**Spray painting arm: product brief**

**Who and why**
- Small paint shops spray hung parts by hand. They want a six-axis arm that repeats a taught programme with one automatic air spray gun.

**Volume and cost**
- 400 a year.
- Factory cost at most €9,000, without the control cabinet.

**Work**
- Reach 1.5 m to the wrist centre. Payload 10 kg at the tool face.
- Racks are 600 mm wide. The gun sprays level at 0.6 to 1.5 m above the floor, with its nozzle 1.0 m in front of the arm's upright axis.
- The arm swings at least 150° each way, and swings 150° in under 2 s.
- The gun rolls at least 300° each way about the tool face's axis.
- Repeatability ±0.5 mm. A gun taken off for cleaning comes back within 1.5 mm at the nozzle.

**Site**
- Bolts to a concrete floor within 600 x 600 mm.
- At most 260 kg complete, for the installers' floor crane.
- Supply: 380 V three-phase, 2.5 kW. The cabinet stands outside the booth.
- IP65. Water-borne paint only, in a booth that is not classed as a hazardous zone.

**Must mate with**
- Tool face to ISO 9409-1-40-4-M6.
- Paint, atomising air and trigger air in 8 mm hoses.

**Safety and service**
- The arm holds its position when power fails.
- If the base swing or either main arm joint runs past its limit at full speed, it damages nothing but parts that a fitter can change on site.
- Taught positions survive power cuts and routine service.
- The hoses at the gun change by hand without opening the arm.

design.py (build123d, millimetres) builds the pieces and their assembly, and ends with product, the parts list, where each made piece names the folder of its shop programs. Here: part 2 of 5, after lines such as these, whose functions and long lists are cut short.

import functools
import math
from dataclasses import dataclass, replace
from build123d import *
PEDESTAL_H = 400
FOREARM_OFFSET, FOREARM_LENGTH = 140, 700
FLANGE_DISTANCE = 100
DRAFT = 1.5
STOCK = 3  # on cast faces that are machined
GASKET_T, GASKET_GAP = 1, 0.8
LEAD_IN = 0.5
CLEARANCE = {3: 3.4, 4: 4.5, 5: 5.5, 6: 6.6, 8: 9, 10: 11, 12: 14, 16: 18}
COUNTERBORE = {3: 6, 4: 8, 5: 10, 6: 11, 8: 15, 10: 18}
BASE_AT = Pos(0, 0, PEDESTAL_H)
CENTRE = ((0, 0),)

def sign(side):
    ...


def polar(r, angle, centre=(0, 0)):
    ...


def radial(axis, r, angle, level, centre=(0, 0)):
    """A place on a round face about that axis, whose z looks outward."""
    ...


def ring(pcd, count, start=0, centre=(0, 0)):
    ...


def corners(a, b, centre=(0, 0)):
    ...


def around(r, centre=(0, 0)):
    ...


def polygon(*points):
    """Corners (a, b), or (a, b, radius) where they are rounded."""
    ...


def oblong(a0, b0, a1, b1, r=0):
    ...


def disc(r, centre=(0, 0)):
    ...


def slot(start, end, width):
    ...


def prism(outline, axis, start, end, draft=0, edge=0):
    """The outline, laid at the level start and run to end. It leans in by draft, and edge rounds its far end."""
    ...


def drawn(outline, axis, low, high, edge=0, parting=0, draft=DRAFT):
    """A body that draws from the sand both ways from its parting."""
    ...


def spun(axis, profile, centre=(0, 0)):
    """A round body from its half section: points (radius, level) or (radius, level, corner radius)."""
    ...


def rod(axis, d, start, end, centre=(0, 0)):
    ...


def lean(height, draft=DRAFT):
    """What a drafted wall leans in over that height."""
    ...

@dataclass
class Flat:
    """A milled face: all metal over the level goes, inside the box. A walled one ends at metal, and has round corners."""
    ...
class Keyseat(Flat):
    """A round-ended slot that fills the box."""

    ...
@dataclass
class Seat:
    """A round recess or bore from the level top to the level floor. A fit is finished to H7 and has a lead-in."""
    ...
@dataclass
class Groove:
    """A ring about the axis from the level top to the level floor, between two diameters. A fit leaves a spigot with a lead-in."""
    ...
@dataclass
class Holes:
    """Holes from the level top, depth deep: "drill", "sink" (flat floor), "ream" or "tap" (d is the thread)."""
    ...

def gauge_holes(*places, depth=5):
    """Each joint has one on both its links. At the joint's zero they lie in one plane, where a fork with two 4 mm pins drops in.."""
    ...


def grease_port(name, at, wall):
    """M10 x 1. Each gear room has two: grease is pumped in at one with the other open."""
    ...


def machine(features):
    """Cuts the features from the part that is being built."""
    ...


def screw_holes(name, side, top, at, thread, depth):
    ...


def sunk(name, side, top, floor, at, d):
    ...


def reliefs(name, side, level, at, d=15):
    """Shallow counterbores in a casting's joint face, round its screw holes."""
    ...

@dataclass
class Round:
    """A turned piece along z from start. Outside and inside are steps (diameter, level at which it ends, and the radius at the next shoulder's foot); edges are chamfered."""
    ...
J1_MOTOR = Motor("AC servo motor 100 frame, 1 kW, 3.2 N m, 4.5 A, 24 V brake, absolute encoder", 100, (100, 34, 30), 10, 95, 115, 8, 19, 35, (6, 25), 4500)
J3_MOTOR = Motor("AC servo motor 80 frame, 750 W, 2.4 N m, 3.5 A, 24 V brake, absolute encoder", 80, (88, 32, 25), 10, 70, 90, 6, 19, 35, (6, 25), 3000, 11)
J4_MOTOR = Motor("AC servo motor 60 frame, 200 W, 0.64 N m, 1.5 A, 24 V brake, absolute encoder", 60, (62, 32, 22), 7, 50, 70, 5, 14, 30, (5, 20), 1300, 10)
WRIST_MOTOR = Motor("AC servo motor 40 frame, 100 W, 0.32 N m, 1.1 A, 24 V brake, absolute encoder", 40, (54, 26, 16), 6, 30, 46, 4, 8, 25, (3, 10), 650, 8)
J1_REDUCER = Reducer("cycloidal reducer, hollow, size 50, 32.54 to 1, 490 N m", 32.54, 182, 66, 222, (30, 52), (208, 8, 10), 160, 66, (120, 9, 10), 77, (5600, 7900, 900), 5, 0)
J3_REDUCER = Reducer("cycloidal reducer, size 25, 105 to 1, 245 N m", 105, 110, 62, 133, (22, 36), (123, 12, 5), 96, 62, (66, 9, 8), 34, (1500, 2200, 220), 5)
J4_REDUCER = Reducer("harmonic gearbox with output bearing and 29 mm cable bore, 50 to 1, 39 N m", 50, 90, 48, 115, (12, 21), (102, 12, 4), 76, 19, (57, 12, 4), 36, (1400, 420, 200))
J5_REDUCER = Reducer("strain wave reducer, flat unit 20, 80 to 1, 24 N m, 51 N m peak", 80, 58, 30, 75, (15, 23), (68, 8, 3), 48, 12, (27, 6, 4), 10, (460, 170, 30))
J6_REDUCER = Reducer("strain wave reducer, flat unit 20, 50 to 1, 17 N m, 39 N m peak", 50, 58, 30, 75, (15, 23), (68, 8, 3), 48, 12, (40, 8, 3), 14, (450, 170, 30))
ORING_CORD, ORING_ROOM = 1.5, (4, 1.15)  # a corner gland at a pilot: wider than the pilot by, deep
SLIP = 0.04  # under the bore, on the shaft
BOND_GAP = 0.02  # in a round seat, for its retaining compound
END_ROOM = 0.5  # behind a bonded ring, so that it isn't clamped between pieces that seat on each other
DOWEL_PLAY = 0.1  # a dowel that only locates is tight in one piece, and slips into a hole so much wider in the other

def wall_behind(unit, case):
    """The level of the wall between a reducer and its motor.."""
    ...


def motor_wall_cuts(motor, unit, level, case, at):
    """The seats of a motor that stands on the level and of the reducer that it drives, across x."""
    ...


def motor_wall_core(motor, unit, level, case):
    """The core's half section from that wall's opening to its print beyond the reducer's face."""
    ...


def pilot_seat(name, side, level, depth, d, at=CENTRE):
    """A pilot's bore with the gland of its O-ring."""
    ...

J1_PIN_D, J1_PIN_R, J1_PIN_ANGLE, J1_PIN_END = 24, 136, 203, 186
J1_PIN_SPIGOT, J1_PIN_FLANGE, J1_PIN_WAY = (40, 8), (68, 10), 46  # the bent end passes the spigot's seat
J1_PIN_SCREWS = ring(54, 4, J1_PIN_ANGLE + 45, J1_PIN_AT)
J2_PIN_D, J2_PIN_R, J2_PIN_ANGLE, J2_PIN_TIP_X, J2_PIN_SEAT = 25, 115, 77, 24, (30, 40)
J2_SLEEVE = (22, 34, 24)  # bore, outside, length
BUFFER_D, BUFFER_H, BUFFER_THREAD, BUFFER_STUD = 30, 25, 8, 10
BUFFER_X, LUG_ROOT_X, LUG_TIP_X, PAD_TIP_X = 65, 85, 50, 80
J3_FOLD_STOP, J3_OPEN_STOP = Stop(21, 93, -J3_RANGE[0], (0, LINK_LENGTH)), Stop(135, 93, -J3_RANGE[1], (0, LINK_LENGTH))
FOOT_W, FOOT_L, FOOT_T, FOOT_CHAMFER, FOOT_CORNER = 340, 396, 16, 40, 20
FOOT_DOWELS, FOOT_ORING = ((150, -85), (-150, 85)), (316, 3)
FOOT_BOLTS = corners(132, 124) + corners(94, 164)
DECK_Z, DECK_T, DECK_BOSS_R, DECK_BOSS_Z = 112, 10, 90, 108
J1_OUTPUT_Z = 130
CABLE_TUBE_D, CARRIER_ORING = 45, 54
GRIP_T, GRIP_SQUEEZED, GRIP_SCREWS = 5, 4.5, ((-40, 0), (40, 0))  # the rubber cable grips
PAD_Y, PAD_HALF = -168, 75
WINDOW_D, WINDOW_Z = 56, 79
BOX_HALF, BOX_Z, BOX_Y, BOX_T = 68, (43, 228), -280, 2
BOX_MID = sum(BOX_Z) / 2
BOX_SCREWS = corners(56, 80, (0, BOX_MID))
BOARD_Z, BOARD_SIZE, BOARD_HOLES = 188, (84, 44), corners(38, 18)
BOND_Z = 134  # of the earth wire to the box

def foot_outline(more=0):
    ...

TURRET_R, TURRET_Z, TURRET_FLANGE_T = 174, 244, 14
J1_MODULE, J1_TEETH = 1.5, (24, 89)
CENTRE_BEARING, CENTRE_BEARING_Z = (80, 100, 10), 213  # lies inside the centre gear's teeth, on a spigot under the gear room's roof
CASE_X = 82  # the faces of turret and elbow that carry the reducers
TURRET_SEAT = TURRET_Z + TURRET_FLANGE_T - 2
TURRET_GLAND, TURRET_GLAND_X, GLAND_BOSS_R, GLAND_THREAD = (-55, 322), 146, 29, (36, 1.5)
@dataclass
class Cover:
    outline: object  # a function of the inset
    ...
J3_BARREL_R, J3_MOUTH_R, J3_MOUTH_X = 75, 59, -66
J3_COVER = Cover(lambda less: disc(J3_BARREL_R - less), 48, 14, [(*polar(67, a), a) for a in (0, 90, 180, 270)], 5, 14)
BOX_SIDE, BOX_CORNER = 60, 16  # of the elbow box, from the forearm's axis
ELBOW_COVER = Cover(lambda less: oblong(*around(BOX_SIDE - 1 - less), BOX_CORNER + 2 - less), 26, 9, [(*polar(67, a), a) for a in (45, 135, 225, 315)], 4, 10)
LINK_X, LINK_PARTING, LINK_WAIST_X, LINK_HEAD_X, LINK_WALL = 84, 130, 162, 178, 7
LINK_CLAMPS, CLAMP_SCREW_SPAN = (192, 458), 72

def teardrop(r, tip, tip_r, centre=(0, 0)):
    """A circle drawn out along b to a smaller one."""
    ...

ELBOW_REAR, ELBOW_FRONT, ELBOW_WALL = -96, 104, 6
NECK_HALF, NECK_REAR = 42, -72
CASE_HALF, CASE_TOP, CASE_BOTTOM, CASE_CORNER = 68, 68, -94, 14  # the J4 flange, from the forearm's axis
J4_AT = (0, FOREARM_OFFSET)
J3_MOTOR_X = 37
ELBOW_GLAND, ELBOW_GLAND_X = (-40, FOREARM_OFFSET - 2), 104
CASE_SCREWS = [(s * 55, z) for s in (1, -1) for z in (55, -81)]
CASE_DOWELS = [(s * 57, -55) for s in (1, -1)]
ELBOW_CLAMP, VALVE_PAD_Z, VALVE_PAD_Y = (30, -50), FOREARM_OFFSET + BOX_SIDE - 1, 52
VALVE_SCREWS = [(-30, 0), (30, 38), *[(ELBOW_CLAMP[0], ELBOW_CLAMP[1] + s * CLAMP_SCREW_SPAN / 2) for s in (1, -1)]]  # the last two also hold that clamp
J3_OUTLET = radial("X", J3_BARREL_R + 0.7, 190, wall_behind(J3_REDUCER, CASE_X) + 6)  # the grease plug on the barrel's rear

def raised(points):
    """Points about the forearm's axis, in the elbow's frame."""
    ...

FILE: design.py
ELBOW_CUTS = [
    Flat("Gear case face", "+Y", ELBOW_FRONT, (-CASE_HALF - 8, FOREARM_OFFSET + CASE_BOTTOM - 8, CASE_HALF + 8, FOREARM_OFFSET + CASE_TOP + 8)),
    Holes("Gear case threads", "+Y", ELBOW_FRONT, raised(CASE_SCREWS), 8, 16, "tap"),
    Holes("Dowel holes", "+Y", ELBOW_FRONT, raised(CASE_DOWELS), 6, 9, "ream"),
    Flat("Cover face", "-Y", ELBOW_REAR, around(BOX_SIDE + 8, J4_AT)),
    Holes("Cover threads", "-Y", ELBOW_REAR, raised(ELBOW_COVER.screws), 4, 11, "tap"),
    Flat("Valve pad", "+Z", VALVE_PAD_Z, (-BOX_SIDE - 12, ELBOW_REAR - 16, BOX_SIDE + 12, VALVE_PAD_Y), 4, True),
    Holes("Valve plate threads", "+Z", VALVE_PAD_Z, VALVE_SCREWS, 5, 11, "tap", True),
    Seat("Reducer face", "+X", CASE_X + STOCK, CASE_X, 2 * J3_BARREL_R + 8),
    Seat("Motor cover face", "-X", J3_MOUTH_X - STOCK, J3_MOUTH_X, 2 * J3_BARREL_R + 6),
    *motor_wall_cuts(J3_MOTOR, J3_REDUCER, J3_MOTOR_X, CASE_X, (0, 0)),
    Holes("Motor threads", "-X", J3_MOTOR_X - STOCK, J3_MOTOR.holes(), J3_MOTOR.screw, wall_behind(J3_REDUCER, CASE_X) - J3_MOTOR_X + STOCK, "tap", True),
    reliefs("Motor thread reliefs", "-X", J3_MOTOR_X, J3_MOTOR.holes(), 14),
    Holes("Reducer threads", "+X", CASE_X, J3_REDUCER.case_holes(), 5, 14, "tap"),
    Seat("Gland face", "+X", ELBOW_GLAND_X + STOCK, ELBOW_GLAND_X, 2 * GLAND_BOSS_R + 2, (ELBOW_GLAND,)),
    Holes("Gland thread", "+X", ELBOW_GLAND_X, (ELBOW_GLAND,), GLAND_THREAD[0], 17, "tap", True, GLAND_THREAD[1]),
    Holes("Motor cover threads", "-X", J3_MOUTH_X, J3_COVER.points, 5, 13, "tap"),
    grease_port("Grease outlet", J3_OUTLET, J3_BARREL_R - J3_REDUCER.body / 2 - 1),
    gauge_holes(radial("X", J3_BARREL_R + 0.5, 0, CASE_X - 10)),
]


def along_y(half, low, high, corner, rear, front):
    """A box of rounded section along y that draws sideways."""
    slant = lean(half)
    section = polygon((-half, low + slant, corner), (0, low), (half, low + slant, corner), (half, high - slant, corner), (0, high), (-half, high - slant, corner))
    with BuildPart() as box:
        add(prism(section, "Y", rear, front))
        add(drawn(oblong(rear, low - 20, front, high + 20), "X", -half - 1, half + 1), mode=Mode.INTERSECT)
    return box.part


@functools.cache
def elbow_outside():
    axis, mouth = FOREARM_OFFSET, J3_MOUTH_X - STOCK
    with BuildPart() as elbow:
        add(drawn(polygon((NECK_REAR, 10), (40, -45), (ELBOW_FRONT - 12, axis + CASE_BOTTOM + 3), (ELBOW_FRONT - 12, 110), (NECK_REAR, 110)), "X", -NECK_HALF, NECK_HALF, 6))
        add(spun("X", [(0, mouth), (J3_BARREL_R, mouth), (J3_BARREL_R + 2, 0, 80), (J3_BARREL_R, CASE_X + STOCK), (0, CASE_X + STOCK)]))
        fillet(elbow.edges(Select.NEW), 5)
        add(along_y(BOX_SIDE, axis - BOX_SIDE - 1, axis + BOX_SIDE + 1, BOX_CORNER, ELBOW_REAR - STOCK - 1, ELBOW_FRONT - 5))
        add(along_y(CASE_HALF, axis + CASE_BOTTOM - 1, axis + CASE_TOP + 1, CASE_CORNER, ELBOW_FRONT - 25, ELBOW_FRONT + STOCK + 1))
        add(spun("X", [(0, 40), (44, 40), (43, BOX_SIDE + 2), (37, BOX_SIDE + 8, 10), (35, 88, 4), (GLAND_BOSS_R, 90), (GLAND_BOSS_R - 1, ELBOW_GLAND_X + STOCK), (0, ELBOW_GLAND_X + STOCK)], ELBOW_GLAND))
        inside = J3_BARREL_R - 4
        for stop, under, back in ((J3_FOLD_STOP, axis + CASE_BOTTOM + 8, 24), (J3_OPEN_STOP, axis - BOX_SIDE + 8, -20)):  # the stop pads
            tip, heel = polar(stop.r + BUFFER_D / 2, stop.ray), polar(inside, stop.ray + back)
            add(prism(polygon(polar(inside, stop.ray), (*tip, 3), (tip[0], under, 3), (tip[0] - math.copysign(22, back), under, 3), heel), "X", 0, PAD_TIP_X, 1.1))
    return elbow.part


@functools.cache
def elbow_core():
    """Rooms for the J3 and J4 motors and the cables, with prints at both ends of box and barrel.."""
    axis, wall = FOREARM_OFFSET, ELBOW_WALL
    with BuildPart() as core:
        add(along_y(BOX_SIDE - wall, axis - BOX_SIDE + wall, axis + BOX_SIDE - wall - 2, BOX_CORNER - 4, ELBOW_REAR + 16, ELBOW_FRONT - 24))
        add(along_y(46, axis - 46, axis + 46, 22, ELBOW_REAR - 30, ELBOW_FRONT + 30))
        add(along_y(NECK_HALF - wall, axis + CASE_BOTTOM + 12, axis, 6, 40, ELBOW_FRONT + 29))
        add(drawn(polygon((NECK_REAR + wall, 10), (38, -36), (ELBOW_FRONT - 26, axis + CASE_BOTTOM + 3), (ELBOW_FRONT - 26, 110), (NECK_REAR + wall, 110)), "X", wall + 0.5 - NECK_HALF, NECK_HALF - wall - 0.5, 4))
        add(spun("X", [(0, J3_MOUTH_X - 30), (J3_MOUTH_R - 1.5, J3_MOUTH_X - 30), (J3_MOUTH_R, -46), (J3_BARREL_R - wall, -36, 6), (J3_BARREL_R - wall + 1, J3_MOTOR_X - STOCK, 6),
                       *motor_wall_core(J3_MOTOR, J3_REDUCER, J3_MOTOR_X, CASE_X)]))
        add(spun("X", [(0, 30), (31, 30), (29, 80), (15, ELBOW_GLAND_X - 14), (14, ELBOW_GLAND_X + 25), (0, ELBOW_GLAND_X + 25)], ELBOW_GLAND))
    return core.part


def make_elbow_housing():
    with BuildPart() as elbow:
        add(elbow_outside())
        add(elbow_core(), mode=Mode.SUBTRACT)
        machine(ELBOW_CUTS)
    return elbow.part


# ---------------------------------------------------------------- J4 gear case: on the forearm's axis, y from J3
CASE_FLANGE_Y, CASE_FRONT, CASE_R = ELBOW_FRONT + 18, 170, 64
J4_OUTPUT_Y = CASE_FRONT + J4_REDUCER.flange[1]
J4_MODULE, J4_TEETH = 1, (30, 60)
J4_MOTOR_AT = (0, -J4_MODULE * sum(J4_TEETH) / 2)
J4_ROOM_Y, LINER_D, LINER_BORE, J4_SEAL = 120, 30, 25, (28, 40, 7)
PINION_HOOD_D, PINION_ROOM_D, J4_PORT_Y = 60, 36, 133
J4_PORTS = [radial("Y", CASE_R + 1.2, 90, J4_PORT_Y), radial("Y", PINION_HOOD_D / 2 - 1.3, -90, J4_PORT_Y, J4_MOTOR_AT)]  # for the grease
LINER_COLLAR = (33, 2.5)  # its recess reaches under the motor's flange, which keeps the liner in

GEAR_CASE_CUTS = [
    Flat("Elbow face", "-Y", ELBOW_FRONT, (-CASE_HALF - 8, CASE_BOTTOM - 8, CASE_HALF + 8, CASE_TOP + 8), STOCK),
    *pilot_seat("Motor", "-Y", ELBOW_FRONT, 4, J4_MOTOR.pilot, (J4_MOTOR_AT,)),
    Seat("Pinion room", "-Y", ELBOW_FRONT + 4, 142.5, PINION_ROOM_D, (J4_MOTOR_AT,)),
    Seat("Liner collar", "-Y", ELBOW_FRONT, ELBOW_FRONT + LINER_COLLAR[1], LINER_COLLAR[0]),
    Seat("Liner seat", "-Y", ELBOW_FRONT + LINER_COLLAR[1], J4_ROOM_Y + 4, LINER_D, fit=True),
    Holes("Motor threads", "-Y", ELBOW_FRONT, J4_MOTOR.holes(J4_MOTOR_AT), 5, 11, "tap"),
    screw_holes("Flange screws", "-Y", ELBOW_FRONT, CASE_SCREWS, 8, CASE_FLANGE_Y - ELBOW_FRONT),
    Holes("Dowel holes", "-Y", ELBOW_FRONT, CASE_DOWELS, 6 + DOWEL_PLAY, 9, "ream"),
    Flat("Reducer face", "+Y", CASE_FRONT, around(CASE_R + 3), STOCK),
    *pilot_seat("Reducer", "+Y", CASE_FRONT, J4_REDUCER.length - J4_REDUCER.flange[1] + 1, J4_REDUCER.body),
    Holes("Reducer threads", "+Y", CASE_FRONT, J4_REDUCER.case_holes(), 4, 13, "tap"),
    sunk("Flange screw heads", "+Y", CASE_FLANGE_Y + 1, CASE_FLANGE_Y - 4, CASE_SCREWS, COUNTERBORE[8]),
    grease_port("Grease inlet", J4_PORTS[0], 27),
    grease_port("Grease outlet", J4_PORTS[1], (PINION_HOOD_D - PINION_ROOM_D) / 2),
    gauge_holes(radial("Y", CASE_R, 180, CASE_FRONT - 10)),
]


@functools.cache
def gear_case_casting():
    rear, front, bore = ELBOW_FRONT - STOCK, CASE_FRONT + STOCK, J4_REDUCER.body / 2 - STOCK
    with BuildPart() as case:
        add(prism(oblong(-CASE_HALF, CASE_BOTTOM, CASE_HALF, CASE_TOP, CASE_CORNER), "Y", rear, CASE_FLANGE_Y, DRAFT, 2))
        add(spun("Y", [(0, rear + 1), (CASE_R + 1.5, rear + 1), (CASE_R - 0.5, front), (0, front)]))
        add(prism(slot(J4_MOTOR_AT, (0, -20), PINION_HOOD_D), "Y", rear + 1, 150, 3, 6))
        add(spun("Y", [(0, J4_ROOM_Y), (35, J4_ROOM_Y, 2), (bore - 1, 142), (bore, front), (0, front)]), mode=Mode.SUBTRACT)
    return case.part


def make_gear_case():
    with BuildPart() as case:
        add(gear_case_casting())
        machine(GEAR_CASE_CUTS)
    return case.part


# ---------------------------------------------------------------- forearm tube: along z, levels from J3
TUBE_START, TUBE_END, TUBE_D, TUBE_FLANGE_T = 205, 485, 92, 12
COIL_SLEEVE = (80, 2)  # a smooth plastic tube between the coiled leads and the casting: outside, wall
TUBE_BORE, TUBE_LAND, TUBE_CORE = COIL_SLEEVE[0] + 0.4, 14, 83  # bored for that sleeve at both ends, and cored wider between
TUBE_FLANGES, TUBE_PCDS, TUBE_SPIGOT, TUBE_SOCKET = (136, 114), (124, 103), (88, 3), (84, 5)
TUBE_HOLES = [ring(TUBE_PCDS[0], 8, 22.5), ring(TUBE_PCDS[1], 8)]
TUBE_DOWELS = [(polar(TUBE_PCDS[0] / 2, 90),), (polar(TUBE_PCDS[1] / 2, 67.5),)]
TUBE_CUTS = [
    screw_holes("Hub screws", "-Z", TUBE_START, TUBE_HOLES[0], 5, TUBE_FLANGE_T),
    Holes("Driver holes", "-Z", TUBE_START, TUBE_HOLES[1], 9.5, TUBE_FLANGE_T, through=True),
    Holes("Hub dowel hole", "-Z", TUBE_START, TUBE_DOWELS[0], 4 + DOWEL_PLAY, 6, "ream"),
    screw_holes("Wrist screws", "+Z", TUBE_END, TUBE_HOLES[1], 5, TUBE_FLANGE_T),
    Holes("Wrist dowel hole", "+Z", TUBE_END, TUBE_DOWELS[1], 4 + DOWEL_PLAY, 6, "ream"),
]


def tube_socket():
    """The half section of the socket for the hub, from its O-ring gland to its floor."""
    r, gland, floor = TUBE_SOCKET[0] / 2, TUBE_START + ORING_ROOM[1], TUBE_START + TUBE_SOCKET[1]
    return [(r + ORING_ROOM[0] / 2, TUBE_START), (r + ORING_ROOM[0] / 2, gland), (r + LEAD_IN, gland), (r, gland + LEAD_IN), (r, floor), (TUBE_BORE / 2 + LEAD_IN, floor), (TUBE_BORE / 2, floor + LEAD_IN)]


def tube_waist(bore=TUBE_BORE):
    """The half section of the cored length between the two lands, from their bore."""
    rise, low, high = (TUBE_CORE - bore) / 2, TUBE_START + TUBE_LAND, TUBE_END - TUBE_LAND + 6
    return [(bore / 2, low + 3 - rise), (TUBE_CORE / 2, low + 3), (TUBE_CORE / 2, high - 3), (bore / 2, high - 3 + rise)]


def make_forearm_tube():
    (rear, front), t = (d / 2 for d in TUBE_FLANGES), TUBE_FLANGE_T
    spigot, tip = TUBE_SPIGOT[0] / 2, TUBE_END + TUBE_SPIGOT[1]
    with BuildPart() as tube:
        add(spun("Z", [(rear - LEAD_IN, TUBE_START), (rear, TUBE_START + LEAD_IN), (rear, TUBE_START + t), (TUBE_D / 2, TUBE_START + t), (TUBE_D / 2, TUBE_END - t), (front, TUBE_END - t),
                       (front, TUBE_END - LEAD_IN), (front - LEAD_IN, TUBE_END), (spigot, TUBE_END), (spigot, tip - LEAD_IN), (spigot - LEAD_IN, tip), (TUBE_BORE / 2, tip), *tube_waist()[::-1], *tube_socket()[::-1]]))
        machine(TUBE_CUTS)
    return tube.part


SLEEVE_SPAN = (TUBE_START + TUBE_SOCKET[1] - 0.5, TUBE_END + TUBE_SPIGOT[1] - 0.5)  # shut in between the hub and the wrist's cable grip


def make_coil_sleeve():
    with BuildPart() as sleeve:
        with BuildSketch(Plane.XY.offset(SLEEVE_SPAN[0])):
            Circle(COIL_SLEEVE[0] / 2)
            Circle(COIL_SLEEVE[0] / 2 - COIL_SLEEVE[1], mode=Mode.SUBTRACT)
        extrude(amount=SLEEVE_SPAN[1] - SLEEVE_SPAN[0])
    return sleeve.part


# ---------------------------------------------------------------- wrist housing: J5 at the origin
WRIST_REAR = TUBE_END - FOREARM_LENGTH
WRIST_SHOULDER, WRIST_NECK, WRIST_HEIGHTS, WRIST_TIP_R = -192, -70, (53, 45), 50
CHEEK_X, FORK_X, FORK_ROOT, BOSS_X, BOSS_R = 46, 39.5, -60, 26, 48
HUB_X, HUB_R = 23, 34  # the wrist body between the bosses
UNIT_SEAT_X = HUB_X + J5_REDUCER.flange[0]
BELT_PITCH, BELT_W, PULLEY_TEETH, BELT_TEETH = 3, 9, (20, 30), {"J5": 92, "J6": 125}
WRIST_WINDOW = (-175, -29, -76, 29)  # passes a motor with its leads plugged in
PLATE_T, PLATE_SIZE, PLATE_SCREWS = 4, (44, 78), corners(13, 34)
WRIST_COVER_SCREWS = [(-182, 41, 90), (-182, -41, 270), (-60, 38, 90), (-60, -38, 270), (43.5, 0, 0)]


def belt_span(teeth):
    """The distance between the pulleys for a belt of so many teeth."""
    small, large = (n * BELT_PITCH / math.pi for n in PULLEY_TEETH)
    free = teeth * BELT_PITCH - math.pi * (small + large) / 2
    return (free + math.sqrt(free ** 2 - 2 * (large - small) ** 2)) / 4


WRIST_MOTOR_Y = {joint: -belt_span(teeth) for joint, teeth in BELT_TEETH.items()}
WRIST_SIDE = {"J5": "-X", "J6": "+X"}


def cheek_cuts(joint):
    side = WRIST_SIDE[joint]
    s = sign(side)
    return [
        Flat("Cheek", side, s * CHEEK_X, (WRIST_SHOULDER - 3, -70, WRIST_TIP_R + 14, 70), 12, True),
        Seat("Flange recess", side, s * CHEEK_X, s * UNIT_SEAT_X, J5_REDUCER.flange_d + 1),
        *pilot_seat("Pivot", side, s * UNIT_SEAT_X, UNIT_SEAT_X - BOSS_X + 1, J5_REDUCER.body),
        Holes("Flange threads", side, s * UNIT_SEAT_X, J5_REDUCER.case_holes(), 3, 8, "tap"),
        Holes("Motor plate threads", side, s * CHEEK_X, [(y + WRIST_MOTOR_Y[joint], z) for y, z in PLATE_SCREWS], 4, CHEEK_X - FORK_X + 1, "tap", True),
        Holes("Cover threads", side, s * CHEEK_X, [p[:2] for p in WRIST_COVER_SCREWS], 4, 9, "tap"),
    ]


WRIST_HOUSING_CUTS = [
    Flat("Tube face", "-Y", WRIST_REAR, around(TUBE_FLANGES[1] / 2 + 8)),
    *pilot_seat("Tube", "-Y", WRIST_REAR, TUBE_SPIGOT[1] + GRIP_SQUEEZED, TUBE_SPIGOT[0]),
    Holes("Tube threads", "-Y", WRIST_REAR, TUBE_HOLES[1], 5, 11, "tap"),
    Holes("Dowel hole", "-Y", WRIST_REAR, [(x, -y) for x, y in TUBE_DOWELS[1]], 4, 5, "ream"),
    gauge_holes(radial("X", BOSS_R + 0.5, 90, -(BOSS_X + UNIT_SEAT_X) / 2)),
    *cheek_cuts("J5"),
    *cheek_cuts("J6"),
]


def wrist_outline(less=0, rear=WRIST_SHOULDER):
    high, low = (h - less for h in WRIST_HEIGHTS)
    with BuildSketch() as outline:
        Circle(WRIST_TIP_R - less)
        add(polygon((rear + less, -high, 14 - less / 2), (-135, -high, 150), (WRIST_NECK, -low, 150), (0, -low), (0, low), (WRIST_NECK, low, 150), (-135, high, 150), (rear + less, high, 14 - less / 2)))
        fillet(outline.vertices().filter_by_position(Axis.X, -30, -5), 60 + less)
    return outline.sketch


@functools.cache
def wrist_housing_outside():
    r, rear = TUBE_FLANGES[1] / 2, WRIST_REAR - STOCK
    with BuildPart() as housing:
        add(drawn(wrist_outline(-1), "X", -CHEEK_X - STOCK, CHEEK_X + STOCK, 2, draft=1.2))
        add(spun("Y", [(0, rear - 2.5), (r, rear + 1), (r, WRIST_REAR + 15, 3), (r - 10, WRIST_SHOULDER + 1), (0, WRIST_SHOULDER + 12)]))
    return housing.part


@functools.cache
def wrist_housing_cores():
    """The motor room with its windows, and the fork's gap."""
    with BuildPart() as room:
        add(drawn(polygon((WRIST_SHOULDER + 19, -46, 8), (-135, -46), (FORK_ROOT - 20, -39, 8), (FORK_ROOT - 8, -19, 8), (FORK_ROOT - 8, 19, 8), (FORK_ROOT - 20, 39, 8), (-135, 46), (WRIST_SHOULDER + 19, 46, 8)), "X", -FORK_X, FORK_X, 4))
        add(drawn(oblong(WRIST_WINDOW[0] - 1, WRIST_WINDOW[1] - 1, WRIST_WINDOW[2] + 1, WRIST_WINDOW[3] + 1, 5), "X", -CHEEK_X - 25, CHEEK_X + 25, draft=1.2))
        add(spun("Y", [(0, WRIST_REAR - 35), (38, WRIST_REAR - 32), (38, WRIST_SHOULDER + 25), (0, WRIST_SHOULDER + 28)]))
    with BuildPart() as gap:
        add(drawn(polygon((FORK_ROOT, -22, 10), (FORK_ROOT - 29, -72, 8), (WRIST_TIP_R + 24, -72, 10), (WRIST_TIP_R + 24, 72, 10), (FORK_ROOT - 29, 72, 8), (FORK_ROOT, 22, 10)), "X", -FORK_X, FORK_X, 4))
        for s in (1, -1):
            add(spun("X", [(26, s * BOSS_X), (BOSS_R, s * BOSS_X, 2), (BOSS_R + 0.5, s * (FORK_X + 1)), (26, s * (FORK_X + 1))]), mode=Mode.SUBTRACT)
            add(spun("X", [(0, 0), (26.5, 0), (25, s * (CHEEK_X + 25)), (0, s * (CHEEK_X + 25))]))
    return room.part, gap.part


def make_wrist_housing():
    with BuildPart() as housing:
        add(wrist_housing_outside())
        add(wrist_housing_cores(), mode=Mode.SUBTRACT)
        machine(WRIST_HOUSING_CUTS)
    return housing.part


WRIST_COVER = Cover(lambda less: wrist_outline(less + 0.5, WRIST_SHOULDER + 1), 19, 7, WRIST_COVER_SCREWS, 4, 9, 3.5)
WRIST_COVER_RIDGE = (30, 23, 32)  # radius over the pivot, radius over the rear motor less 6, height


def wrist_hood(less):
    pivot, rear, height = WRIST_COVER_RIDGE
    with BuildPart() as hood:
        add(WRIST_COVER.body(less))
        add(prism(teardrop(pivot - less, 152, rear + 6 - less).rotate(Axis.Z, 90), "Z", WRIST_COVER.height - less - 1, height - less, 20, 6 - less))
    return hood.part


def make_wrist_cover():
    with BuildPart() as cover:
        add(WRIST_COVER.casting(wrist_hood))
        machine(WRIST_COVER.cuts())
    return cover.part


# ---------------------------------------------------------------- wrist body: J5 at the origin, J6 along y
TOOL_FLANGE_T = 12
J6_OUTPUT_Y = FLANGE_DISTANCE - TOOL_FLANGE_T
NOSE_Y, NOSE_R = J6_OUTPUT_Y - J6_REDUCER.flange[1], J6_REDUCER.flange_d / 2
PIVOT_BEARING, INPUT_BEARING, PINION_BEARING = (30, 42, 7), (8, 19, 6), (15, 32, 9)
PINION_BEARING_Y, GEAR_ROOM_D, GEAR_FLOOR_X, J5_HEADS_X = 29, 37, -16, -18
TIP_BEARING, J5_FACE_ORING = (8, 16, 5), 39  # for the inner end of the J5 input; round the J5 screws and dowels
J6_BACK_Y = J6_OUTPUT_Y - J6_REDUCER.length
J5_DOWELS = ring(J5_REDUCER.output_screws[0], 2)  # carry J5's torque beside the screws' friction
J5_SLOT = (6, 4, 5)  # length, width, depth: the dowels lie in radial slots, whose floors keep them out of the mitre gears
MITRE_PORTS = [radial("X", HUB_R, a, 0) for a in (90, -90)]  # for the grease

WRIST_BODY_CUTS = [
    Flat("Reducer face", "+Y", NOSE_Y, around(NOSE_R + 8)),
    Seat("Reducer pilot", "+Y", NOSE_Y, J6_BACK_Y - 0.5, J6_REDUCER.body, fit=True),
    Seat("Bearing seat", "+Y", J6_BACK_Y - 0.5, PINION_BEARING_Y, PINION_BEARING[1], fit=True),
    Seat("Gear way", "+Y", PINION_BEARING_Y, 8, 29),
    Holes("Reducer threads", "+Y", NOSE_Y, J6_REDUCER.case_holes(), 3, 8, "tap"),
    Seat("Right face", "+X", NOSE_R, HUB_X, 2 * BOSS_R + 4),
    Seat("Bearing seat", "+X", HUB_X, HUB_X - PIVOT_BEARING[2], PIVOT_BEARING[1] + BOND_GAP, fit=True),
    Seat("Gear room", "+X", HUB_X - PIVOT_BEARING[2], GEAR_FLOOR_X, GEAR_ROOM_D + 2),
    sunk("Output screw heads", "+X", GEAR_FLOOR_X, J5_HEADS_X, J5_REDUCER.output_holes(), COUNTERBORE[4]),
    Seat("Left face", "-X", -NOSE_R, -HUB_X - 1.5, 2 * BOSS_R + 4),
    Seat("Output pilot", "-X", -HUB_X - 1.5, -HUB_X, J5_REDUCER.output, fit=True),
    Groove("O-ring groove", "-X", -HUB_X, ORING_ROOM[1] - HUB_X, J5_FACE_ORING, J5_FACE_ORING + ORING_ROOM[0]),
    Seat("Tip bearing seat", "-X", -HUB_X, TIP_BEARING[2] - HUB_X, TIP_BEARING[1] + BOND_GAP, fit=True),
    Seat("Inner ring relief", "-X", TIP_BEARING[2] - HUB_X, TIP_BEARING[2] + 0.5 - HUB_X, TIP_BEARING[1] - 2),
    screw_holes("Output screws", "-X", -HUB_X, J5_REDUCER.output_holes(), 4, HUB_X + J5_HEADS_X),
    *[Keyseat("Dowel slot", "-X", J5_SLOT[2] - HUB_X, (y - J5_SLOT[0] / 2, -J5_SLOT[1] / 2, y + J5_SLOT[0] / 2, J5_SLOT[1] / 2), J5_SLOT[2]) for y, _ in J5_DOWELS],
    *[grease_port("Grease ports", at, HUB_R - GEAR_ROOM_D / 2) for at in MITRE_PORTS],
    gauge_holes(radial("X", HUB_R, 90, -14), radial("Y", NOSE_R, -90, NOSE_Y - 5)),
]


@functools.cache
def wrist_body_casting():
    wide, front = HUB_X + STOCK, NOSE_Y + STOCK
    with BuildPart() as body:
        add(rod("X", 2 * HUB_R, -wide - 2, wide + 2))
        add(drawn(oblong(-wide - 1, -HUB_R - 5, wide + 1, HUB_R + 5), "Z", -HUB_R - 1, HUB_R + 1), mode=Mode.INTERSECT)
        add(spun("Y", [(0, 5), (25, 5), (28, 42, 8), (NOSE_R, 52, 4), (NOSE_R, front + 2), (0, front + 2)]))
        add(drawn(oblong(-NOSE_R - 5, -HUB_R - 5, NOSE_R + 5, front + 1), "Z", -NOSE_R - 1, NOSE_R + 1), mode=Mode.INTERSECT)
    return body.part


def make_wrist_body():
    with BuildPart() as body:
        add(wrist_body_casting())
        machine(WRIST_BODY_CUTS)
    return body.part


# ---------------------------------------------------------------- pedestal
FLOOR_W, FLOOR_L, FLOOR_CORNER, PEDESTAL_T = 460, 510, 24, 15
ANCHORS = corners(188, 208)
COLUMN, COLUMN_WALL, COLUMN_R = 200, 8, 14
COLUMN_H = PEDESTAL_H - 2 * PEDESTAL_T
GUSSET_T, GUSSET_NOSE, FOOT_GUSSET, HEAD_GUSSET = 12, 10, (120, 150), (62, 85)
VENT_D, CLAMPING_HOLES = 60, corners(70, 70)  # both open into the column
TOP_PLATE_CUTS = [  # after welding
    reliefs("Clamping heads", "+Z", PEDESTAL_T, CLAMPING_HOLES),
    screw_holes("Clamping holes", "+Z", PEDESTAL_T, CLAMPING_HOLES, 6, PEDESTAL_T),
    Flat("Mounting face", "+Z", PEDESTAL_T, (-FOOT_W / 2 - 8, -FOOT_L / 2 - 8, FOOT_W / 2 + 8, FOOT_L / 2 + 8), STOCK),
    Holes("Foot threads", "+Z", PEDESTAL_T, FOOT_BOLTS, 12, PEDESTAL_T, "tap", True),
    Holes("Dowel holes", "+Z", PEDESTAL_T, FOOT_DOWELS, 10, 11, "ream"),
]


def pierced(outline, holes):
    """A flat blank; holes are (points, diameter)."""
    with BuildSketch() as blank:
        add(outline)
        for points, d in holes:
            with Locations(list(points)):
                Circle(d / 2, mode=Mode.SUBTRACT)
    return blank.sketch


def floor_plate_blank():
    return pierced(oblong(-FLOOR_W / 2, -FLOOR_L / 2, FLOOR_W / 2, FLOOR_L / 2, FLOOR_CORNER), [(ANCHORS, CLEARANCE[16])])


def top_plate_blank():
    return pierced(foot_outline(2), [(CENTRE, VENT_D)])


def gusset_blank(size):
    return polygon((0, 0), (size[0], 0), (size[0], GUSSET_NOSE), (GUSSET_NOSE, size[1]), (0, size[1]))


def plate(blank, thickness, cuts=()):
    with BuildPart() as sheet:
        extrude(blank, thickness, dir=(0, 0, 1))
        machine(cuts)
    return sheet.part


def make_floor_plate():
    return plate(floor_plate_blank(), PEDESTAL_T)


def make_top_plate():
    return plate(top_plate_blank(), PEDESTAL_T + STOCK, TOP_PLATE_CUTS)


def make_foot_gusset():
    return plate(gusset_blank(FOOT_GUSSET), GUSSET_T)


def make_head_gusset():
    return plate(gusset_blank(HEAD_GUSSET), GUSSET_T)


def make_column():
    with BuildPart() as column:
        with BuildSketch():
            RectangleRounded(COLUMN, COLUMN, COLUMN_R)
            RectangleRounded(COLUMN - 2 * COLUMN_WALL, COLUMN - 2 * COLUMN_WALL, COLUMN_R - COLUMN_WALL, mode=Mode.SUBTRACT)
        extrude(amount=COLUMN_H)
    return column.part


# ---------------------------------------------------------------- connector box: a tray with its outer face on z = 0 and y up
FOAM_T, FOAM_GAP = 5, 3.3  # the box's gasket, free and squeezed
BOX_TALL, BOX_DEPTH, BOX_BEND, BOX_SEAM = (BOX_Z[1] - BOX_Z[0]) / 2, PAD_Y - FOAM_GAP - BOX_Y, 2, 0.5
BOX_AT = BASE_AT * Pos(0, BOX_Y, BOX_MID) * Rot(-90, 0, 0) * Rot(0, 0, 180)
# Heavy duty connectors, size 16B for power and 10B for the encoders, so that neither hood goes on the other's socket.
SOCKETS, HOOD_TALL, HOOD_DEEP = ((-34, BOX_MID - 2), (34, BOX_MID - 6)), (93, 73), (62, 56)
SOCKET_WIDE, SOCKET_FLANGE_T, SOCKET_H = 43, 4, 27
SOCKET_HOLES = [corners(16, tall / 2 + 5) for tall in HOOD_TALL]
SOCKET_SCREWS = [(x + a, z + b) for (x, z), holes in zip(SOCKETS, SOCKET_HOLES) for a, b in holes]
BOX_CLAMPS, BOX_CLAMP_Y = (68, 196), -228
BOX_CLAMP_HOLES = [(BOX_CLAMP_Y + s * CLAMP_SCREW_SPAN / 2, z) for z in BOX_CLAMPS for s in (1, -1)]
CLINCH_HOLE, CLINCH_SHANK, CLINCH_H = {4: 5.4, 5: 6.4}, 1.4, 10  # blind nuts, which keep the box tight
HATCH_AT, HATCH_SIZE, HATCH_WINDOW = (-224, BOX_MID), (66, 116), (36, 86)  # carries the battery, in the left wall
HATCH_HOLES = [(a, b) for a in (-25, 25) for b in (-50, 0, 50)]
HATCH_SCREWS = [(HATCH_AT[0] + a, HATCH_AT[1] + b) for a, b in HATCH_HOLES]
BATTERY_HOLES = ((0, -34), (0, 34))
BOND_STUD = (BOX_CLAMP_Y, BOND_Z)  # in the right wall


def on_box(points):
    """Points (x, z) of the base, on the tray's face."""
    return [(-x, z - BOX_MID) for x, z in points]


def box_face_blank(half, tall):
    with BuildSketch() as face:
        add(pierced(oblong(-half, -tall, half, tall), [(on_box(BOX_SCREWS), CLEARANCE[6]), (on_box(SOCKET_SCREWS), CLINCH_HOLE[4])]))
        for at, hood in zip(on_box(SOCKETS), HOOD_TALL):
            with Locations(at):
                RectangleRounded(SOCKET_WIDE - 8, hood - 8, 2, mode=Mode.SUBTRACT)
    return face.sketch


def box_wall_openings(s):
    """Those of the tray's wall on the side s of its x, in the tray's y and z."""
    on_wall = lambda *points: [(z - BOX_MID, y - BOX_Y) for y, z in points]
    if s < 0:
        return [disc(CLINCH_HOLE[5] / 2, at) for at in on_wall(*BOX_CLAMP_HOLES)] + [disc(3, *on_wall(BOND_STUD))]
    (a, b), = on_wall(HATCH_AT)
    wide, tall = (size / 2 for size in HATCH_WINDOW)
    return [disc(CLINCH_HOLE[4] / 2, at) for at in on_wall(*HATCH_SCREWS)] + [oblong(a - tall, b - wide, a + tall, b + wide, 6)]


def make_connector_box():
    # The corner seams and reliefs are welded shut before coating. They are drawn as they leave the brake
    turn = BOX_BEND + BOX_T
    half, tall = BOX_HALF - turn, BOX_TALL - turn
    with BuildPart() as box:
        extrude(box_face_blank(half, tall), BOX_T)
        for s in (1, -1):
            for axis, reach, length, ear in (("Y", half, tall, turn), ("X", tall, half, BOX_BEND - BOX_SEAM)):
                with BuildSketch(mode=Mode.PRIVATE) as bend:
                    with Locations((s * reach, turn)):
                        Circle(turn)
                        Circle(BOX_BEND, mode=Mode.SUBTRACT)
                    add(oblong(s * reach, 0, s * (reach + turn), turn), mode=Mode.INTERSECT)
                add(prism(bend.sketch, axis, -length, length))
                add(prism(oblong(s * (reach + BOX_BEND), turn, s * (reach + turn), BOX_DEPTH), axis, -length, length))
                add(prism(oblong(s * (reach + BOX_BEND), turn + BOX_T, s * (reach + turn), BOX_DEPTH), axis, -length - ear, length + ear))
            add([prism(opening, "X", s * (BOX_HALF - BOX_T), s * BOX_HALF) for opening in box_wall_openings(s)], mode=Mode.SUBTRACT)
    return box.part


def hatch_blank(gasket=False):
    with BuildSketch() as blank:
        RectangleRounded(*HATCH_SIZE, 8)
        with Locations(HATCH_HOLES):
            Circle(CLEARANCE[4] / 2, mode=Mode.SUBTRACT)
        if gasket:
            RectangleRounded(*HATCH_WINDOW, 6, mode=Mode.SUBTRACT)
        else:
            with Locations(BATTERY_HOLES):
                Circle(1.5, mode=Mode.SUBTRACT)
    return blank.sketch


def make_battery_hatch():
    return plate(hatch_blank(), BOX_T)


def make_hatch_gasket():
    return plate(hatch_blank(True), GASKET_T)


BOX_GASKET = ((BOX_HALF + 2, BOX_TALL + 2), (BOX_HALF - 5, BOX_TALL - 5), 2)  # half sizes outside and inside, corner radius


def make_box_gasket():
    outside, inside, r = BOX_GASKET
    with BuildPart() as gasket:
        with BuildSketch():
            RectangleRounded(2 * outside[0], 2 * outside[1], r)
            RectangleRounded(2 * inside[0], 2 * inside[1], r, mode=Mode.SUBTRACT)
        extrude(amount=FOAM_T)
    return gasket.part


def make_gasket(cover):
    return plate(cover.gasket(), GASKET_T)


def make_battery_board():
    """Shares the battery among the six encoders.."""
    return plate(pierced(oblong(-BOARD_SIZE[0] / 2, -BOARD_SIZE[1] / 2, BOARD_SIZE[0] / 2, BOARD_SIZE[1] / 2), [(BOARD_HOLES, 3.2)]), BOARD_T)


BOARD_T, BOARD_STANDOFF = 1.6, 6
BOARD_PLUGS = [(-25 + 10 * k, -15) for k in range(6)] + [(-25, 14)]  # the encoders, then the battery
BATTERY_SIZE = (20, 56, 19)

# ---------------------------------------------------------------- cable grips
# A grip on each side of J1 and of J4 keeps the twist off the plugs. The J1 grips are slit and the others notched, so all go onto finished leads.
# Lead 1 is power and brake (four cores, a pair, screen and sheath), -1 the encoder (three screened pairs); all are torsion-rated, in polyurethane.
POWER_D, ENCODER_D, GRIP_BITE, GRIP_SLIT = {"J1": 10.5, "J2": 10.5, "J3": 8.5, "J4": 7, "J5": 7, "J6": 7}, 5, 0.7, 0.6
LEAD_D = {(joint, lead): d if lead > 0 else ENCODER_D for joint, d in POWER_D.items() for lead in (1, -1)}
# The bundle is 34 across in the 41 bore of J1, with the power leads to one side. Without the leads of J1 and J2 it is 24 across, in the conduit's 28.
J1_BUNDLE = {("J1", 1): (-10.3, -5.4), ("J2", 1): (-10.3, 5.4), ("J3", 1): (-1.9, 0), ("J4", 1): (-1.7, 7.9), ("J5", 1): (6, 0), ("J6", 1): (-1.7, -7.9),
             ("J1", -1): (14.2, -2.6), ("J2", -1): (14.2, 2.6), ("J3", -1): (9.7, 5.2), ("J4", -1): (4.5, 6.2), ("J5", -1): (4.5, -6.2), ("J6", -1): (9.7, -5.2)}
POWER_MIDDLE, ENCODER_MIDDLE, TRUNK_MIDDLE = -4.3, 9.5, 1.6  # of the power leads, the encoder leads and those that go on to the elbow
J4_BUNDLE_R, J4_GRIP_SEAT = 6, 27
# The wrist's leads are heat-set coils that lie in one another, in the forearm's sleeve of 76 bore. A full turn of J4 winds them to 56 outside or opens them to 73, and hardly twists them.
COIL_D, COIL_PITCH, COIL_TURNS, COIL_START, COIL_EASE = 56, 26, 6.5, 253, 36  # ease: the radius by which a lead turns into the coil
WRIST_LEADS = {("J5", 1): (45, 10), ("J5", -1): (135, -9), ("J6", 1): (225, -27), ("J6", -1): (315, 27)}  # angle in the liner, x of its coupling
POWER_COUPLING, ENCODER_COUPLING = (14, 10, 33), (14, 50)  # part those leads in the elbow box, where they are tied to the harness
COUPLING_Y, COUPLING_Z = -2, 7


def make_j1_cable_grip():
    return plate(j1_grip_blank(), GRIP_T)


def make_j4_cable_grip():
    return plate(j4_grip_blank(), GRIP_T)


def make_wrist_cable_grip():
    return plate(wrist_grip_blank(), GRIP_T)


def j1_grip_blank():
    with BuildSketch() as blank:
        Circle(WINDOW_D / 2 + 2)
        add(slot(*GRIP_SCREWS, 22))
        with Locations(GRIP_SCREWS):
            Circle(4.1, mode=Mode.SUBTRACT)
        for lead, at in J1_BUNDLE.items():
            add(disc((LEAD_D[lead] - GRIP_BITE) / 2, at), mode=Mode.SUBTRACT)
        outer = sorted((at for at in J1_BUNDLE.values() if math.hypot(*at) > 7), key=lambda at: math.atan2(at[1], at[0]))
        add(polygon(*outer), mode=Mode.SUBTRACT)
        x = J1_BUNDLE["J4", 1][0]
        add(oblong(x - GRIP_SLIT / 2, 0, x + GRIP_SLIT / 2, WINDOW_D), mode=Mode.SUBTRACT)
    return blank.sketch


def notched(d, r, turn=0):
    """A disc with a notch for each of the wrist's leads, from its rim in to the radius r."""
    with BuildSketch() as blank:
        Circle(d / 2)
        for lead, (angle, _) in WRIST_LEADS.items():
            add(slot(polar(r, -angle - turn), polar(d, -angle - turn), LEAD_D[lead] - GRIP_BITE), mode=Mode.SUBTRACT)
    return blank.sketch


def j4_grip_blank():
    return notched(J4_GRIP_SEAT + 0.8, J4_BUNDLE_R)


def wrist_grip_blank():
    return notched(TUBE_SPIGOT[0] + 0.8, COIL_D / 2, 360 * COIL_TURNS)


# ---------------------------------------------------------------- gears and turned pieces
BACKLASH = 0.05
KEY_DEPTH = {6: (3.5, 2.8), 5: (3, 2.3), 3: (1.8, 1.4)}  # DIN 6885: in the shaft, in the hub
SHAFT_SHOULDER, KEY_START = 4, 7  # over a motor's flange


def keyseat(name, start, motor=WRIST_MOTOR):
    """For that motor's key, in a shaft of its size along z."""
    wide, long = motor.key
    return Keyseat(name, "+X", motor.shaft / 2 - KEY_DEPTH[wide][0], (-wide / 2, start, wide / 2, start + long), wide)


@dataclass
class Spur:
    blank: Round
    module: float
    teeth: int
    face: tuple
    key: int = 0
    cuts: tuple = ()
    seats: tuple = (0,)  # the steps of the inside that are ground

    @property
    def keyway_to(self):
        return self.blank.inside[0][0] / 2 + KEY_DEPTH[self.key][1]


def tip_d(module, teeth):
    return module * (teeth + 2)


J1_INPUT_Z = J1_OUTPUT_Z + J1_REDUCER.length + 6
J1_INPUT, J4_INPUT = (76, 49, 63, 5), (42, 29, 35.5, 3)  # the hollow inputs: outside, bore, bolt circle, thread
J4_INPUT_Y = J4_OUTPUT_Y - J4_REDUCER.length - 6
CENTRE_WEB, CENTRE_SEAT = 5, CENTRE_BEARING_Z - J1_INPUT_Z  # levels of the screws' heads and of the bearing
CENTRE_GEAR = Spur(Round(-3, [(86, 6), (tip_d(J1_MODULE, J1_TEETH[1]), 21)], [(J1_INPUT[0], 0), (J1_INPUT[1], CENTRE_WEB), (74, CENTRE_SEAT - 1), (95, CENTRE_SEAT), (CENTRE_BEARING[1] - 0.03, 21)], 0.5),
                   J1_MODULE, J1_TEETH[1], (6, 21), cuts=[screw_holes("Screws", "+Z", CENTRE_WEB, ring(J1_INPUT[2], 6), 5, CENTRE_WEB)], seats=(0, 4))
J1_PINION = Spur(Round(SHAFT_SHOULDER, [(31, 19), (tip_d(J1_MODULE, J1_TEETH[0]), 36)], [(J1_MOTOR.shaft, 36)]), J1_MODULE, J1_TEETH[0], (19, 36), 6)
J4_GEAR = Spur(Round(-2, [(48, 2), (tip_d(J4_MODULE, J4_TEETH[1]), 13)], [(J4_INPUT[0], 0), (J4_INPUT[1], 8), (44, 13)]), J4_MODULE, J4_TEETH[1], (2, 13),
               cuts=[screw_holes("Screws", "+Z", 8, ring(J4_INPUT[2], 6), 3, 8)])
J4_PINION = Spur(Round(SHAFT_SHOULDER, [(25, 18), (tip_d(J4_MODULE, J4_TEETH[0]), 31)], [(J4_MOTOR.shaft, 31)]), J4_MODULE, J4_TEETH[0], (18, 31), 5)


def involute_teeth(module, teeth):
    """The outline of a 20 degree spur gear, with a tooth on x."""
    pitch, pressure = module * teeth / 2, math.radians(20)
    base, root, tip = pitch * math.cos(pressure), pitch - 1.25 * module, pitch + module
    involute = lambda a: math.tan(a) - a
    half = lambda r: math.degrees((math.pi * module / 2 - BACKLASH) / (2 * pitch) + involute(pressure) - involute(math.acos(min(base / r, 1))))
    foot = max(root + 0.3 * module, base)
    flank = [foot, (foot + tip) / 2, tip]
    gap = 180 / teeth
    land = max(gap - half(foot) - math.degrees(0.3 * module / root), 0.15 * gap)
    edges = []
    for k in range(teeth):
        a = 2 * gap * k
        rise, fall = [polar(r, a - half(r)) for r in flank], [polar(r, a + half(r)) for r in flank[::-1]]
        floor = [polar(root, a + gap - land), polar(root, a + gap + land)]
        edges += [Edge.make_three_point_arc(*rise), Edge.make_three_point_arc(rise[-1], polar(tip, a), fall[0]), Edge.make_three_point_arc(*fall),
                  Edge.make_line(fall[-1], floor[0]), Edge.make_line(*floor), Edge.make_line(floor[1], polar(foot, a + 2 * gap - half(foot)))]
    return Wire(edges)


def make_spur(spur):
    with BuildPart() as gear:
        add(spur.blank.solid())
        gaps = Face(Wire.make_circle(spur.module * (spur.teeth / 2 + 2)), [involute_teeth(spur.module, spur.teeth).scale(1.0001)])
        extrude(gaps.moved(Pos(0, 0, spur.face[0])), spur.face[1] - spur.face[0], dir=(0, 0, 1), mode=Mode.SUBTRACT)
        if spur.key:
            add(prism(oblong(0, -spur.key / 2, spur.keyway_to, spur.key / 2), "Z", spur.blank.start, spur.blank.end), mode=Mode.SUBTRACT)
        machine(spur.cuts)
    return gear.part


def make_centre_gear():
    return make_spur(CENTRE_GEAR)


def make_j1_pinion():
    return make_spur(J1_PINION)


def make_j4_gear():
    return make_spur(J4_GEAR)


def make_j4_pinion():
    return make_spur(J4_PINION)


CABLE_TUBE = Round(DECK_BOSS_Z, [(CABLE_TUBE_D - SLIP, J1_OUTPUT_Z - ORING_ROOM[1]), (51, J1_OUTPUT_Z + 3), (CABLE_TUBE_D, TURRET_Z - 1)], [(41, TURRET_Z - 1)], 0.7)
J1_PIN = Round(J1_PIN_END, [(J1_PIN_D, TURRET_SEAT - J1_PIN_SPIGOT[1], 3), (J1_PIN_SPIGOT[0] - SLIP, TURRET_SEAT), (J1_PIN_FLANGE[0], TURRET_SEAT + J1_PIN_FLANGE[1])], edge=0.5)
J1_PIN_CUTS = [screw_holes("Screws", "+Z", J1_PIN.end, ring(math.dist(*J1_PIN_SCREWS[::2]), 4, 45), 8, J1_PIN_FLANGE[1])]
J2_PIN = Round(J2_PIN_TIP_X, [(J2_SLEEVE[0], J2_PIN_TIP_X + J2_SLEEVE[2]), (J2_PIN_D, LINK_X, 1.5), (J2_PIN_SEAT[0] - 2 * SLIP, LINK_X + J2_PIN_SEAT[1])], edge=0.5)
J2_PIN_CUTS = [Holes("End thread", "+Z", J2_PIN.end, CENTRE, 6, 13, "tap", tip=118)]
LINER = Round(ELBOW_FRONT + 0.2, [(LINER_COLLAR[0] - 0.4, ELBOW_FRONT + LINER_COLLAR[1]), (LINER_D + 0.06, J4_ROOM_Y), (J4_SEAL[0], TUBE_START + 6)], [(J4_GRIP_SEAT, ELBOW_FRONT + GRIP_T + 1), (LINER_BORE, TUBE_START + 6)])
HUB_TOP = TUBE_START + TUBE_SOCKET[1] - 1
J4_SEAL_Y = HUB_TOP - J4_SEAL[2] - 0.5
FOREARM_HUB = Round(CASE_FRONT + 2, [(TUBE_FLANGES[0], TUBE_START), (TUBE_SOCKET[0] - SLIP, HUB_TOP)], [(J4_REDUCER.flange_d + 3, J4_OUTPUT_Y - 2), (J4_REDUCER.output, J4_OUTPUT_Y), (36, J4_SEAL_Y), (J4_SEAL[1], HUB_TOP)], 0.5)
FOREARM_HUB_CUTS = [screw_holes("Reducer screws", "+Z", HUB_TOP, J4_REDUCER.output_holes(), 4, HUB_TOP - J4_OUTPUT_Y), Holes("Tube threads", "+Z", TUBE_START, TUBE_HOLES[0], 5, 11, "tap"),
                    Holes("Dowel hole", "+Z", TUBE_START, TUBE_DOWELS[0], 4, 5, "ream"), gauge_holes(radial("Z", TUBE_FLANGES[0] / 2, 180, TUBE_START - 8))]

MITRE_MODULE, MITRE_TEETH, MITRE_BACK, MITRE_FACE, MITRE_HUB = 1.25, 20, 22, 5, 18  # back: from the apex to the hub's end
SHAFT_D = WRIST_MOTOR.shaft
INPUT_BEARING_X, INPUT_SEAL = (MITRE_BACK + 1, HUB_X + J5_REDUCER.length + 0.5), (SHAFT_D, 16, 5)
INPUT_END, PULLEY_SPACER = INPUT_BEARING_X[1] + INPUT_BEARING[2], (8.2, 11, 1.5)  # each driven pulley runs right beside a bearing
INPUT_SEAL_X = INPUT_BEARING_X[1] - INPUT_SEAL[2] - 1.5
PULLEY_X, PULLEY_HUB, PULLEY_RIM, PULLEY_FACE = INPUT_END + PULLEY_SPACER[2], 5, 1, 10
PULLEY_W = 2 * PULLEY_RIM + PULLEY_FACE
PULLEY_END = PULLEY_X + PULLEY_W
MITRE_KEY, PULLEY_KEY, WAVE_KEY = MITRE_BACK - 11, PULLEY_X + 1, J6_BACK_Y + 1  # where the keys start
INPUT_SEAT, INPUT_SHOULDER, INPUT_BOSS = INPUT_BEARING[1] + BOND_GAP, 16, 26
INPUT_HOUSING = Round(HUB_X - PIVOT_BEARING[2], [(PIVOT_BEARING[0] - SLIP / 2, HUB_X), (33, BOSS_X + 1), (J5_REDUCER.body - SLIP, UNIT_SEAT_X), (J5_REDUCER.flange_d, CHEEK_X), (INPUT_BOSS, INPUT_END)],
                      [(INPUT_SEAT, INPUT_BEARING_X[0] + INPUT_BEARING[2]), (INPUT_SHOULDER, INPUT_BEARING_X[0] + INPUT_BEARING[2] + 1), (13, INPUT_SEAL_X), (INPUT_SEAL[1], INPUT_BEARING_X[1]), (INPUT_SEAT, INPUT_END)])
INPUT_HOUSING_CUTS = [screw_holes("Screws", "+Z", CHEEK_X, J5_REDUCER.case_holes(), 3, CHEEK_X - UNIT_SEAT_X)]
# The J5 input runs in a bearing at each end: one in the wrist body, and one in this housing, which sits on the reducer's back and shuts its grease in.
J5_HEADS = CHEEK_X + 4
J5_HOUSING = Round(CHEEK_X, [(J5_REDUCER.flange_d, J5_HEADS), (62, INPUT_BEARING_X[1] + 3), (INPUT_BOSS, INPUT_END + 1)],
                   [(J5_REDUCER.body + ORING_ROOM[0], CHEEK_X + ORING_ROOM[1]), (J5_REDUCER.body, INPUT_BEARING_X[1]), (INPUT_SEAT, INPUT_END), (INPUT_SHOULDER, INPUT_END + 1)])
J5_HOUSING_CUTS = [Seat("Room for the cover's boss", "-Z", CHEEK_X, J5_HEADS + 0.5, 20, (WRIST_COVER_SCREWS[-1][:2],)), screw_holes("Screws", "-Z", CHEEK_X, J5_REDUCER.case_holes(), 3, J5_HEADS - CHEEK_X)]
INPUT_SHAFT = Round(9, [(SHAFT_D - SLIP / 2, MITRE_BACK), (11, INPUT_BEARING_X[0]), (SHAFT_D - SLIP / 2, PULLEY_END)], edge=0.2)
INPUT_SHAFT_CUTS = [keyseat("Gear keyseat", MITRE_KEY), keyseat("Pulley keyseat", PULLEY_KEY)]
# The pinion shaft's two bearings are shut in by a sleeve that is bonded in against them, behind the J6 reducer. Its wave generator slides onto the shaft's keyed tip,
# and a screw that is driven through the output's bore draws it against the shaft's end.
WAVE_DEPTH, WAVE_WEB = 19, 3
SLEEVE_Y = PINION_BEARING_Y + 2 * PINION_BEARING[2]
PINION_SHAFT = Round(9, [(SHAFT_D - SLIP / 2, MITRE_BACK), (18, PINION_BEARING_Y), (PINION_BEARING[0] + 0.01, SLEEVE_Y), (12, J6_BACK_Y - 1), (SHAFT_D - SLIP / 2, J6_BACK_Y + WAVE_DEPTH)], edge=0.2)
PINION_SHAFT_CUTS = [keyseat("Gear keyseat", MITRE_KEY), keyseat("Reducer keyseat", WAVE_KEY), Holes("End thread", "+Z", PINION_SHAFT.end, CENTRE, 3, 6.5, "tap")]
BEARING_SLEEVE = Round(SLEEVE_Y, [(PINION_BEARING[1] - SLIP, J6_BACK_Y - END_ROOM)], [(27, J6_BACK_Y - END_ROOM)])

CAP_Y, CAP_T = J6_OUTPUT_Y - J6_REDUCER.flange[0], 4
FLANGE_SEAL = (50, J6_REDUCER.body, 4)
WRIST_CAP = Round(CAP_Y, [(J6_REDUCER.flange_d, CAP_Y + CAP_T), (62, J6_OUTPUT_Y + FLANGE_SEAL[2] + 1)], [(J6_REDUCER.body, J6_OUTPUT_Y + FLANGE_SEAL[2] + 1)])
WRIST_CAP_CUTS = [screw_holes("Screws", "-Z", CAP_Y, J6_REDUCER.case_holes(), 3, CAP_T)]

# The tool flange's face is ISO 9409-1-40-4-M6.
TOOL_D, TOOL_RECESS, TOOL_THREADS, TOOL_DOWEL = 50, (25, 5), ring(40, 4, 45), ((20, 0),)
TOOL_SCREWS = ring(J6_REDUCER.output_screws[0], 8, 22.5)
TOOL_FLANGE = Round(-TOOL_FLANGE_T - 3, [(J6_REDUCER.bore - SLIP / 2, -TOOL_FLANGE_T), (TOOL_D, 0)], edge=0.5)  # its spigot centres it and closes the reducer's bore
TOOL_FLANGE_CUTS = [Seat("Recess", "+Z", 0, -TOOL_RECESS[1], TOOL_RECESS[0], fit=True), sunk("Screw heads", "+Z", 0, -4, TOOL_SCREWS, COUNTERBORE[3]), screw_holes("Screws", "+Z", -4, TOOL_SCREWS, 3, TOOL_FLANGE_T - 4),
                    Holes("Tool threads", "+Z", 0, TOOL_THREADS, 6, TOOL_FLANGE_T, "tap", True), Holes("Dowel hole", "+Z", 0, TOOL_DOWEL, 6, 6, "ream"), gauge_holes(radial("Z", TOOL_D / 2, 180, -3.5))]

# ---------------------------------------------------------------- gun bracket and plates
ADAPTER_T, ARM_T, ARM_WIDE, ARM_DROP, ARM_LEAN = 12, 15, 46, 100, 34
ARM_SCREWS = ((-7, 0), (7, 0))
GUN_Z = 132
GUN_SCREWS = [(ARM_LEAN - 4 + s * 11, ARM_DROP - 10) for s in (1, -1)]
GUN_ADAPTER = Round(1 - TOOL_RECESS[1], [(TOOL_RECESS[0] - SLIP, 0), (56, ADAPTER_T)], edge=0.5)
GUN_ADAPTER_CUTS = [screw_holes("Flange screws", "-Z", 0, TOOL_THREADS, 6, ADAPTER_T), Holes("Dowel hole", "-Z", 0, TOOL_DOWEL, 6 + DOWEL_PLAY, 6, "ream"),
                    sunk("Arm screw heads", "-Z", 1 - TOOL_RECESS[1], 2, ARM_SCREWS, 9), screw_holes("Arm screws", "-Z", 2, ARM_SCREWS, 5, ADAPTER_T - 2)]
GUN_ARM_CUTS = [screw_holes("Gun screws", "+Z", ARM_T, GUN_SCREWS, 6, ARM_T), Holes("Adapter threads", "-Y", ADAPTER_T, [(x, ARM_T / 2) for x, _ in ARM_SCREWS], 5, 13, "tap")]
VALVE_PLATE, VALVE_PLATE_T = (-70, ELBOW_REAR, 46, VALVE_PAD_Y - 5), 5
REGULATOR_AT, REGULATOR_HOLES, AIR_AT, AIR_HOLES = (-36, -74), ((-26, -5), (26, -5)), (-10, 28), ((9, -9), (-9, 9))
REGULATOR_SCREWS, AIR_SCREWS = ([(c[0] + x, c[1] + y) for x, y in holes] for c, holes in ((REGULATOR_AT, REGULATOR_HOLES), (AIR_AT, AIR_HOLES)))
VALVE_PLATE_CUTS = [Holes("Valve threads", "+Z", VALVE_PLATE_T, REGULATOR_SCREWS + AIR_SCREWS, 4, VALVE_PLATE_T, "tap", True)]
MOTOR_PLATE_CUTS = [Holes("Motor threads", "+Z", PLATE_T, WRIST_MOTOR.holes(), 4, PLATE_T, "tap", True)]
PLATE_SLIDE = 2  # each way, to tension the belt


def make_turned(blank, cuts=()):
    with BuildPart() as piece:
        add(blank.solid())
        machine(cuts)
    return piece.part


def make_cable_tube():
    return make_turned(CABLE_TUBE)


def make_j1_stop_pin():
    return make_turned(J1_PIN, J1_PIN_CUTS)


def make_j2_stop_pin():
    return make_turned(J2_PIN, J2_PIN_CUTS)


def make_bearing_sleeve():
    return make_turned(BEARING_SLEEVE)
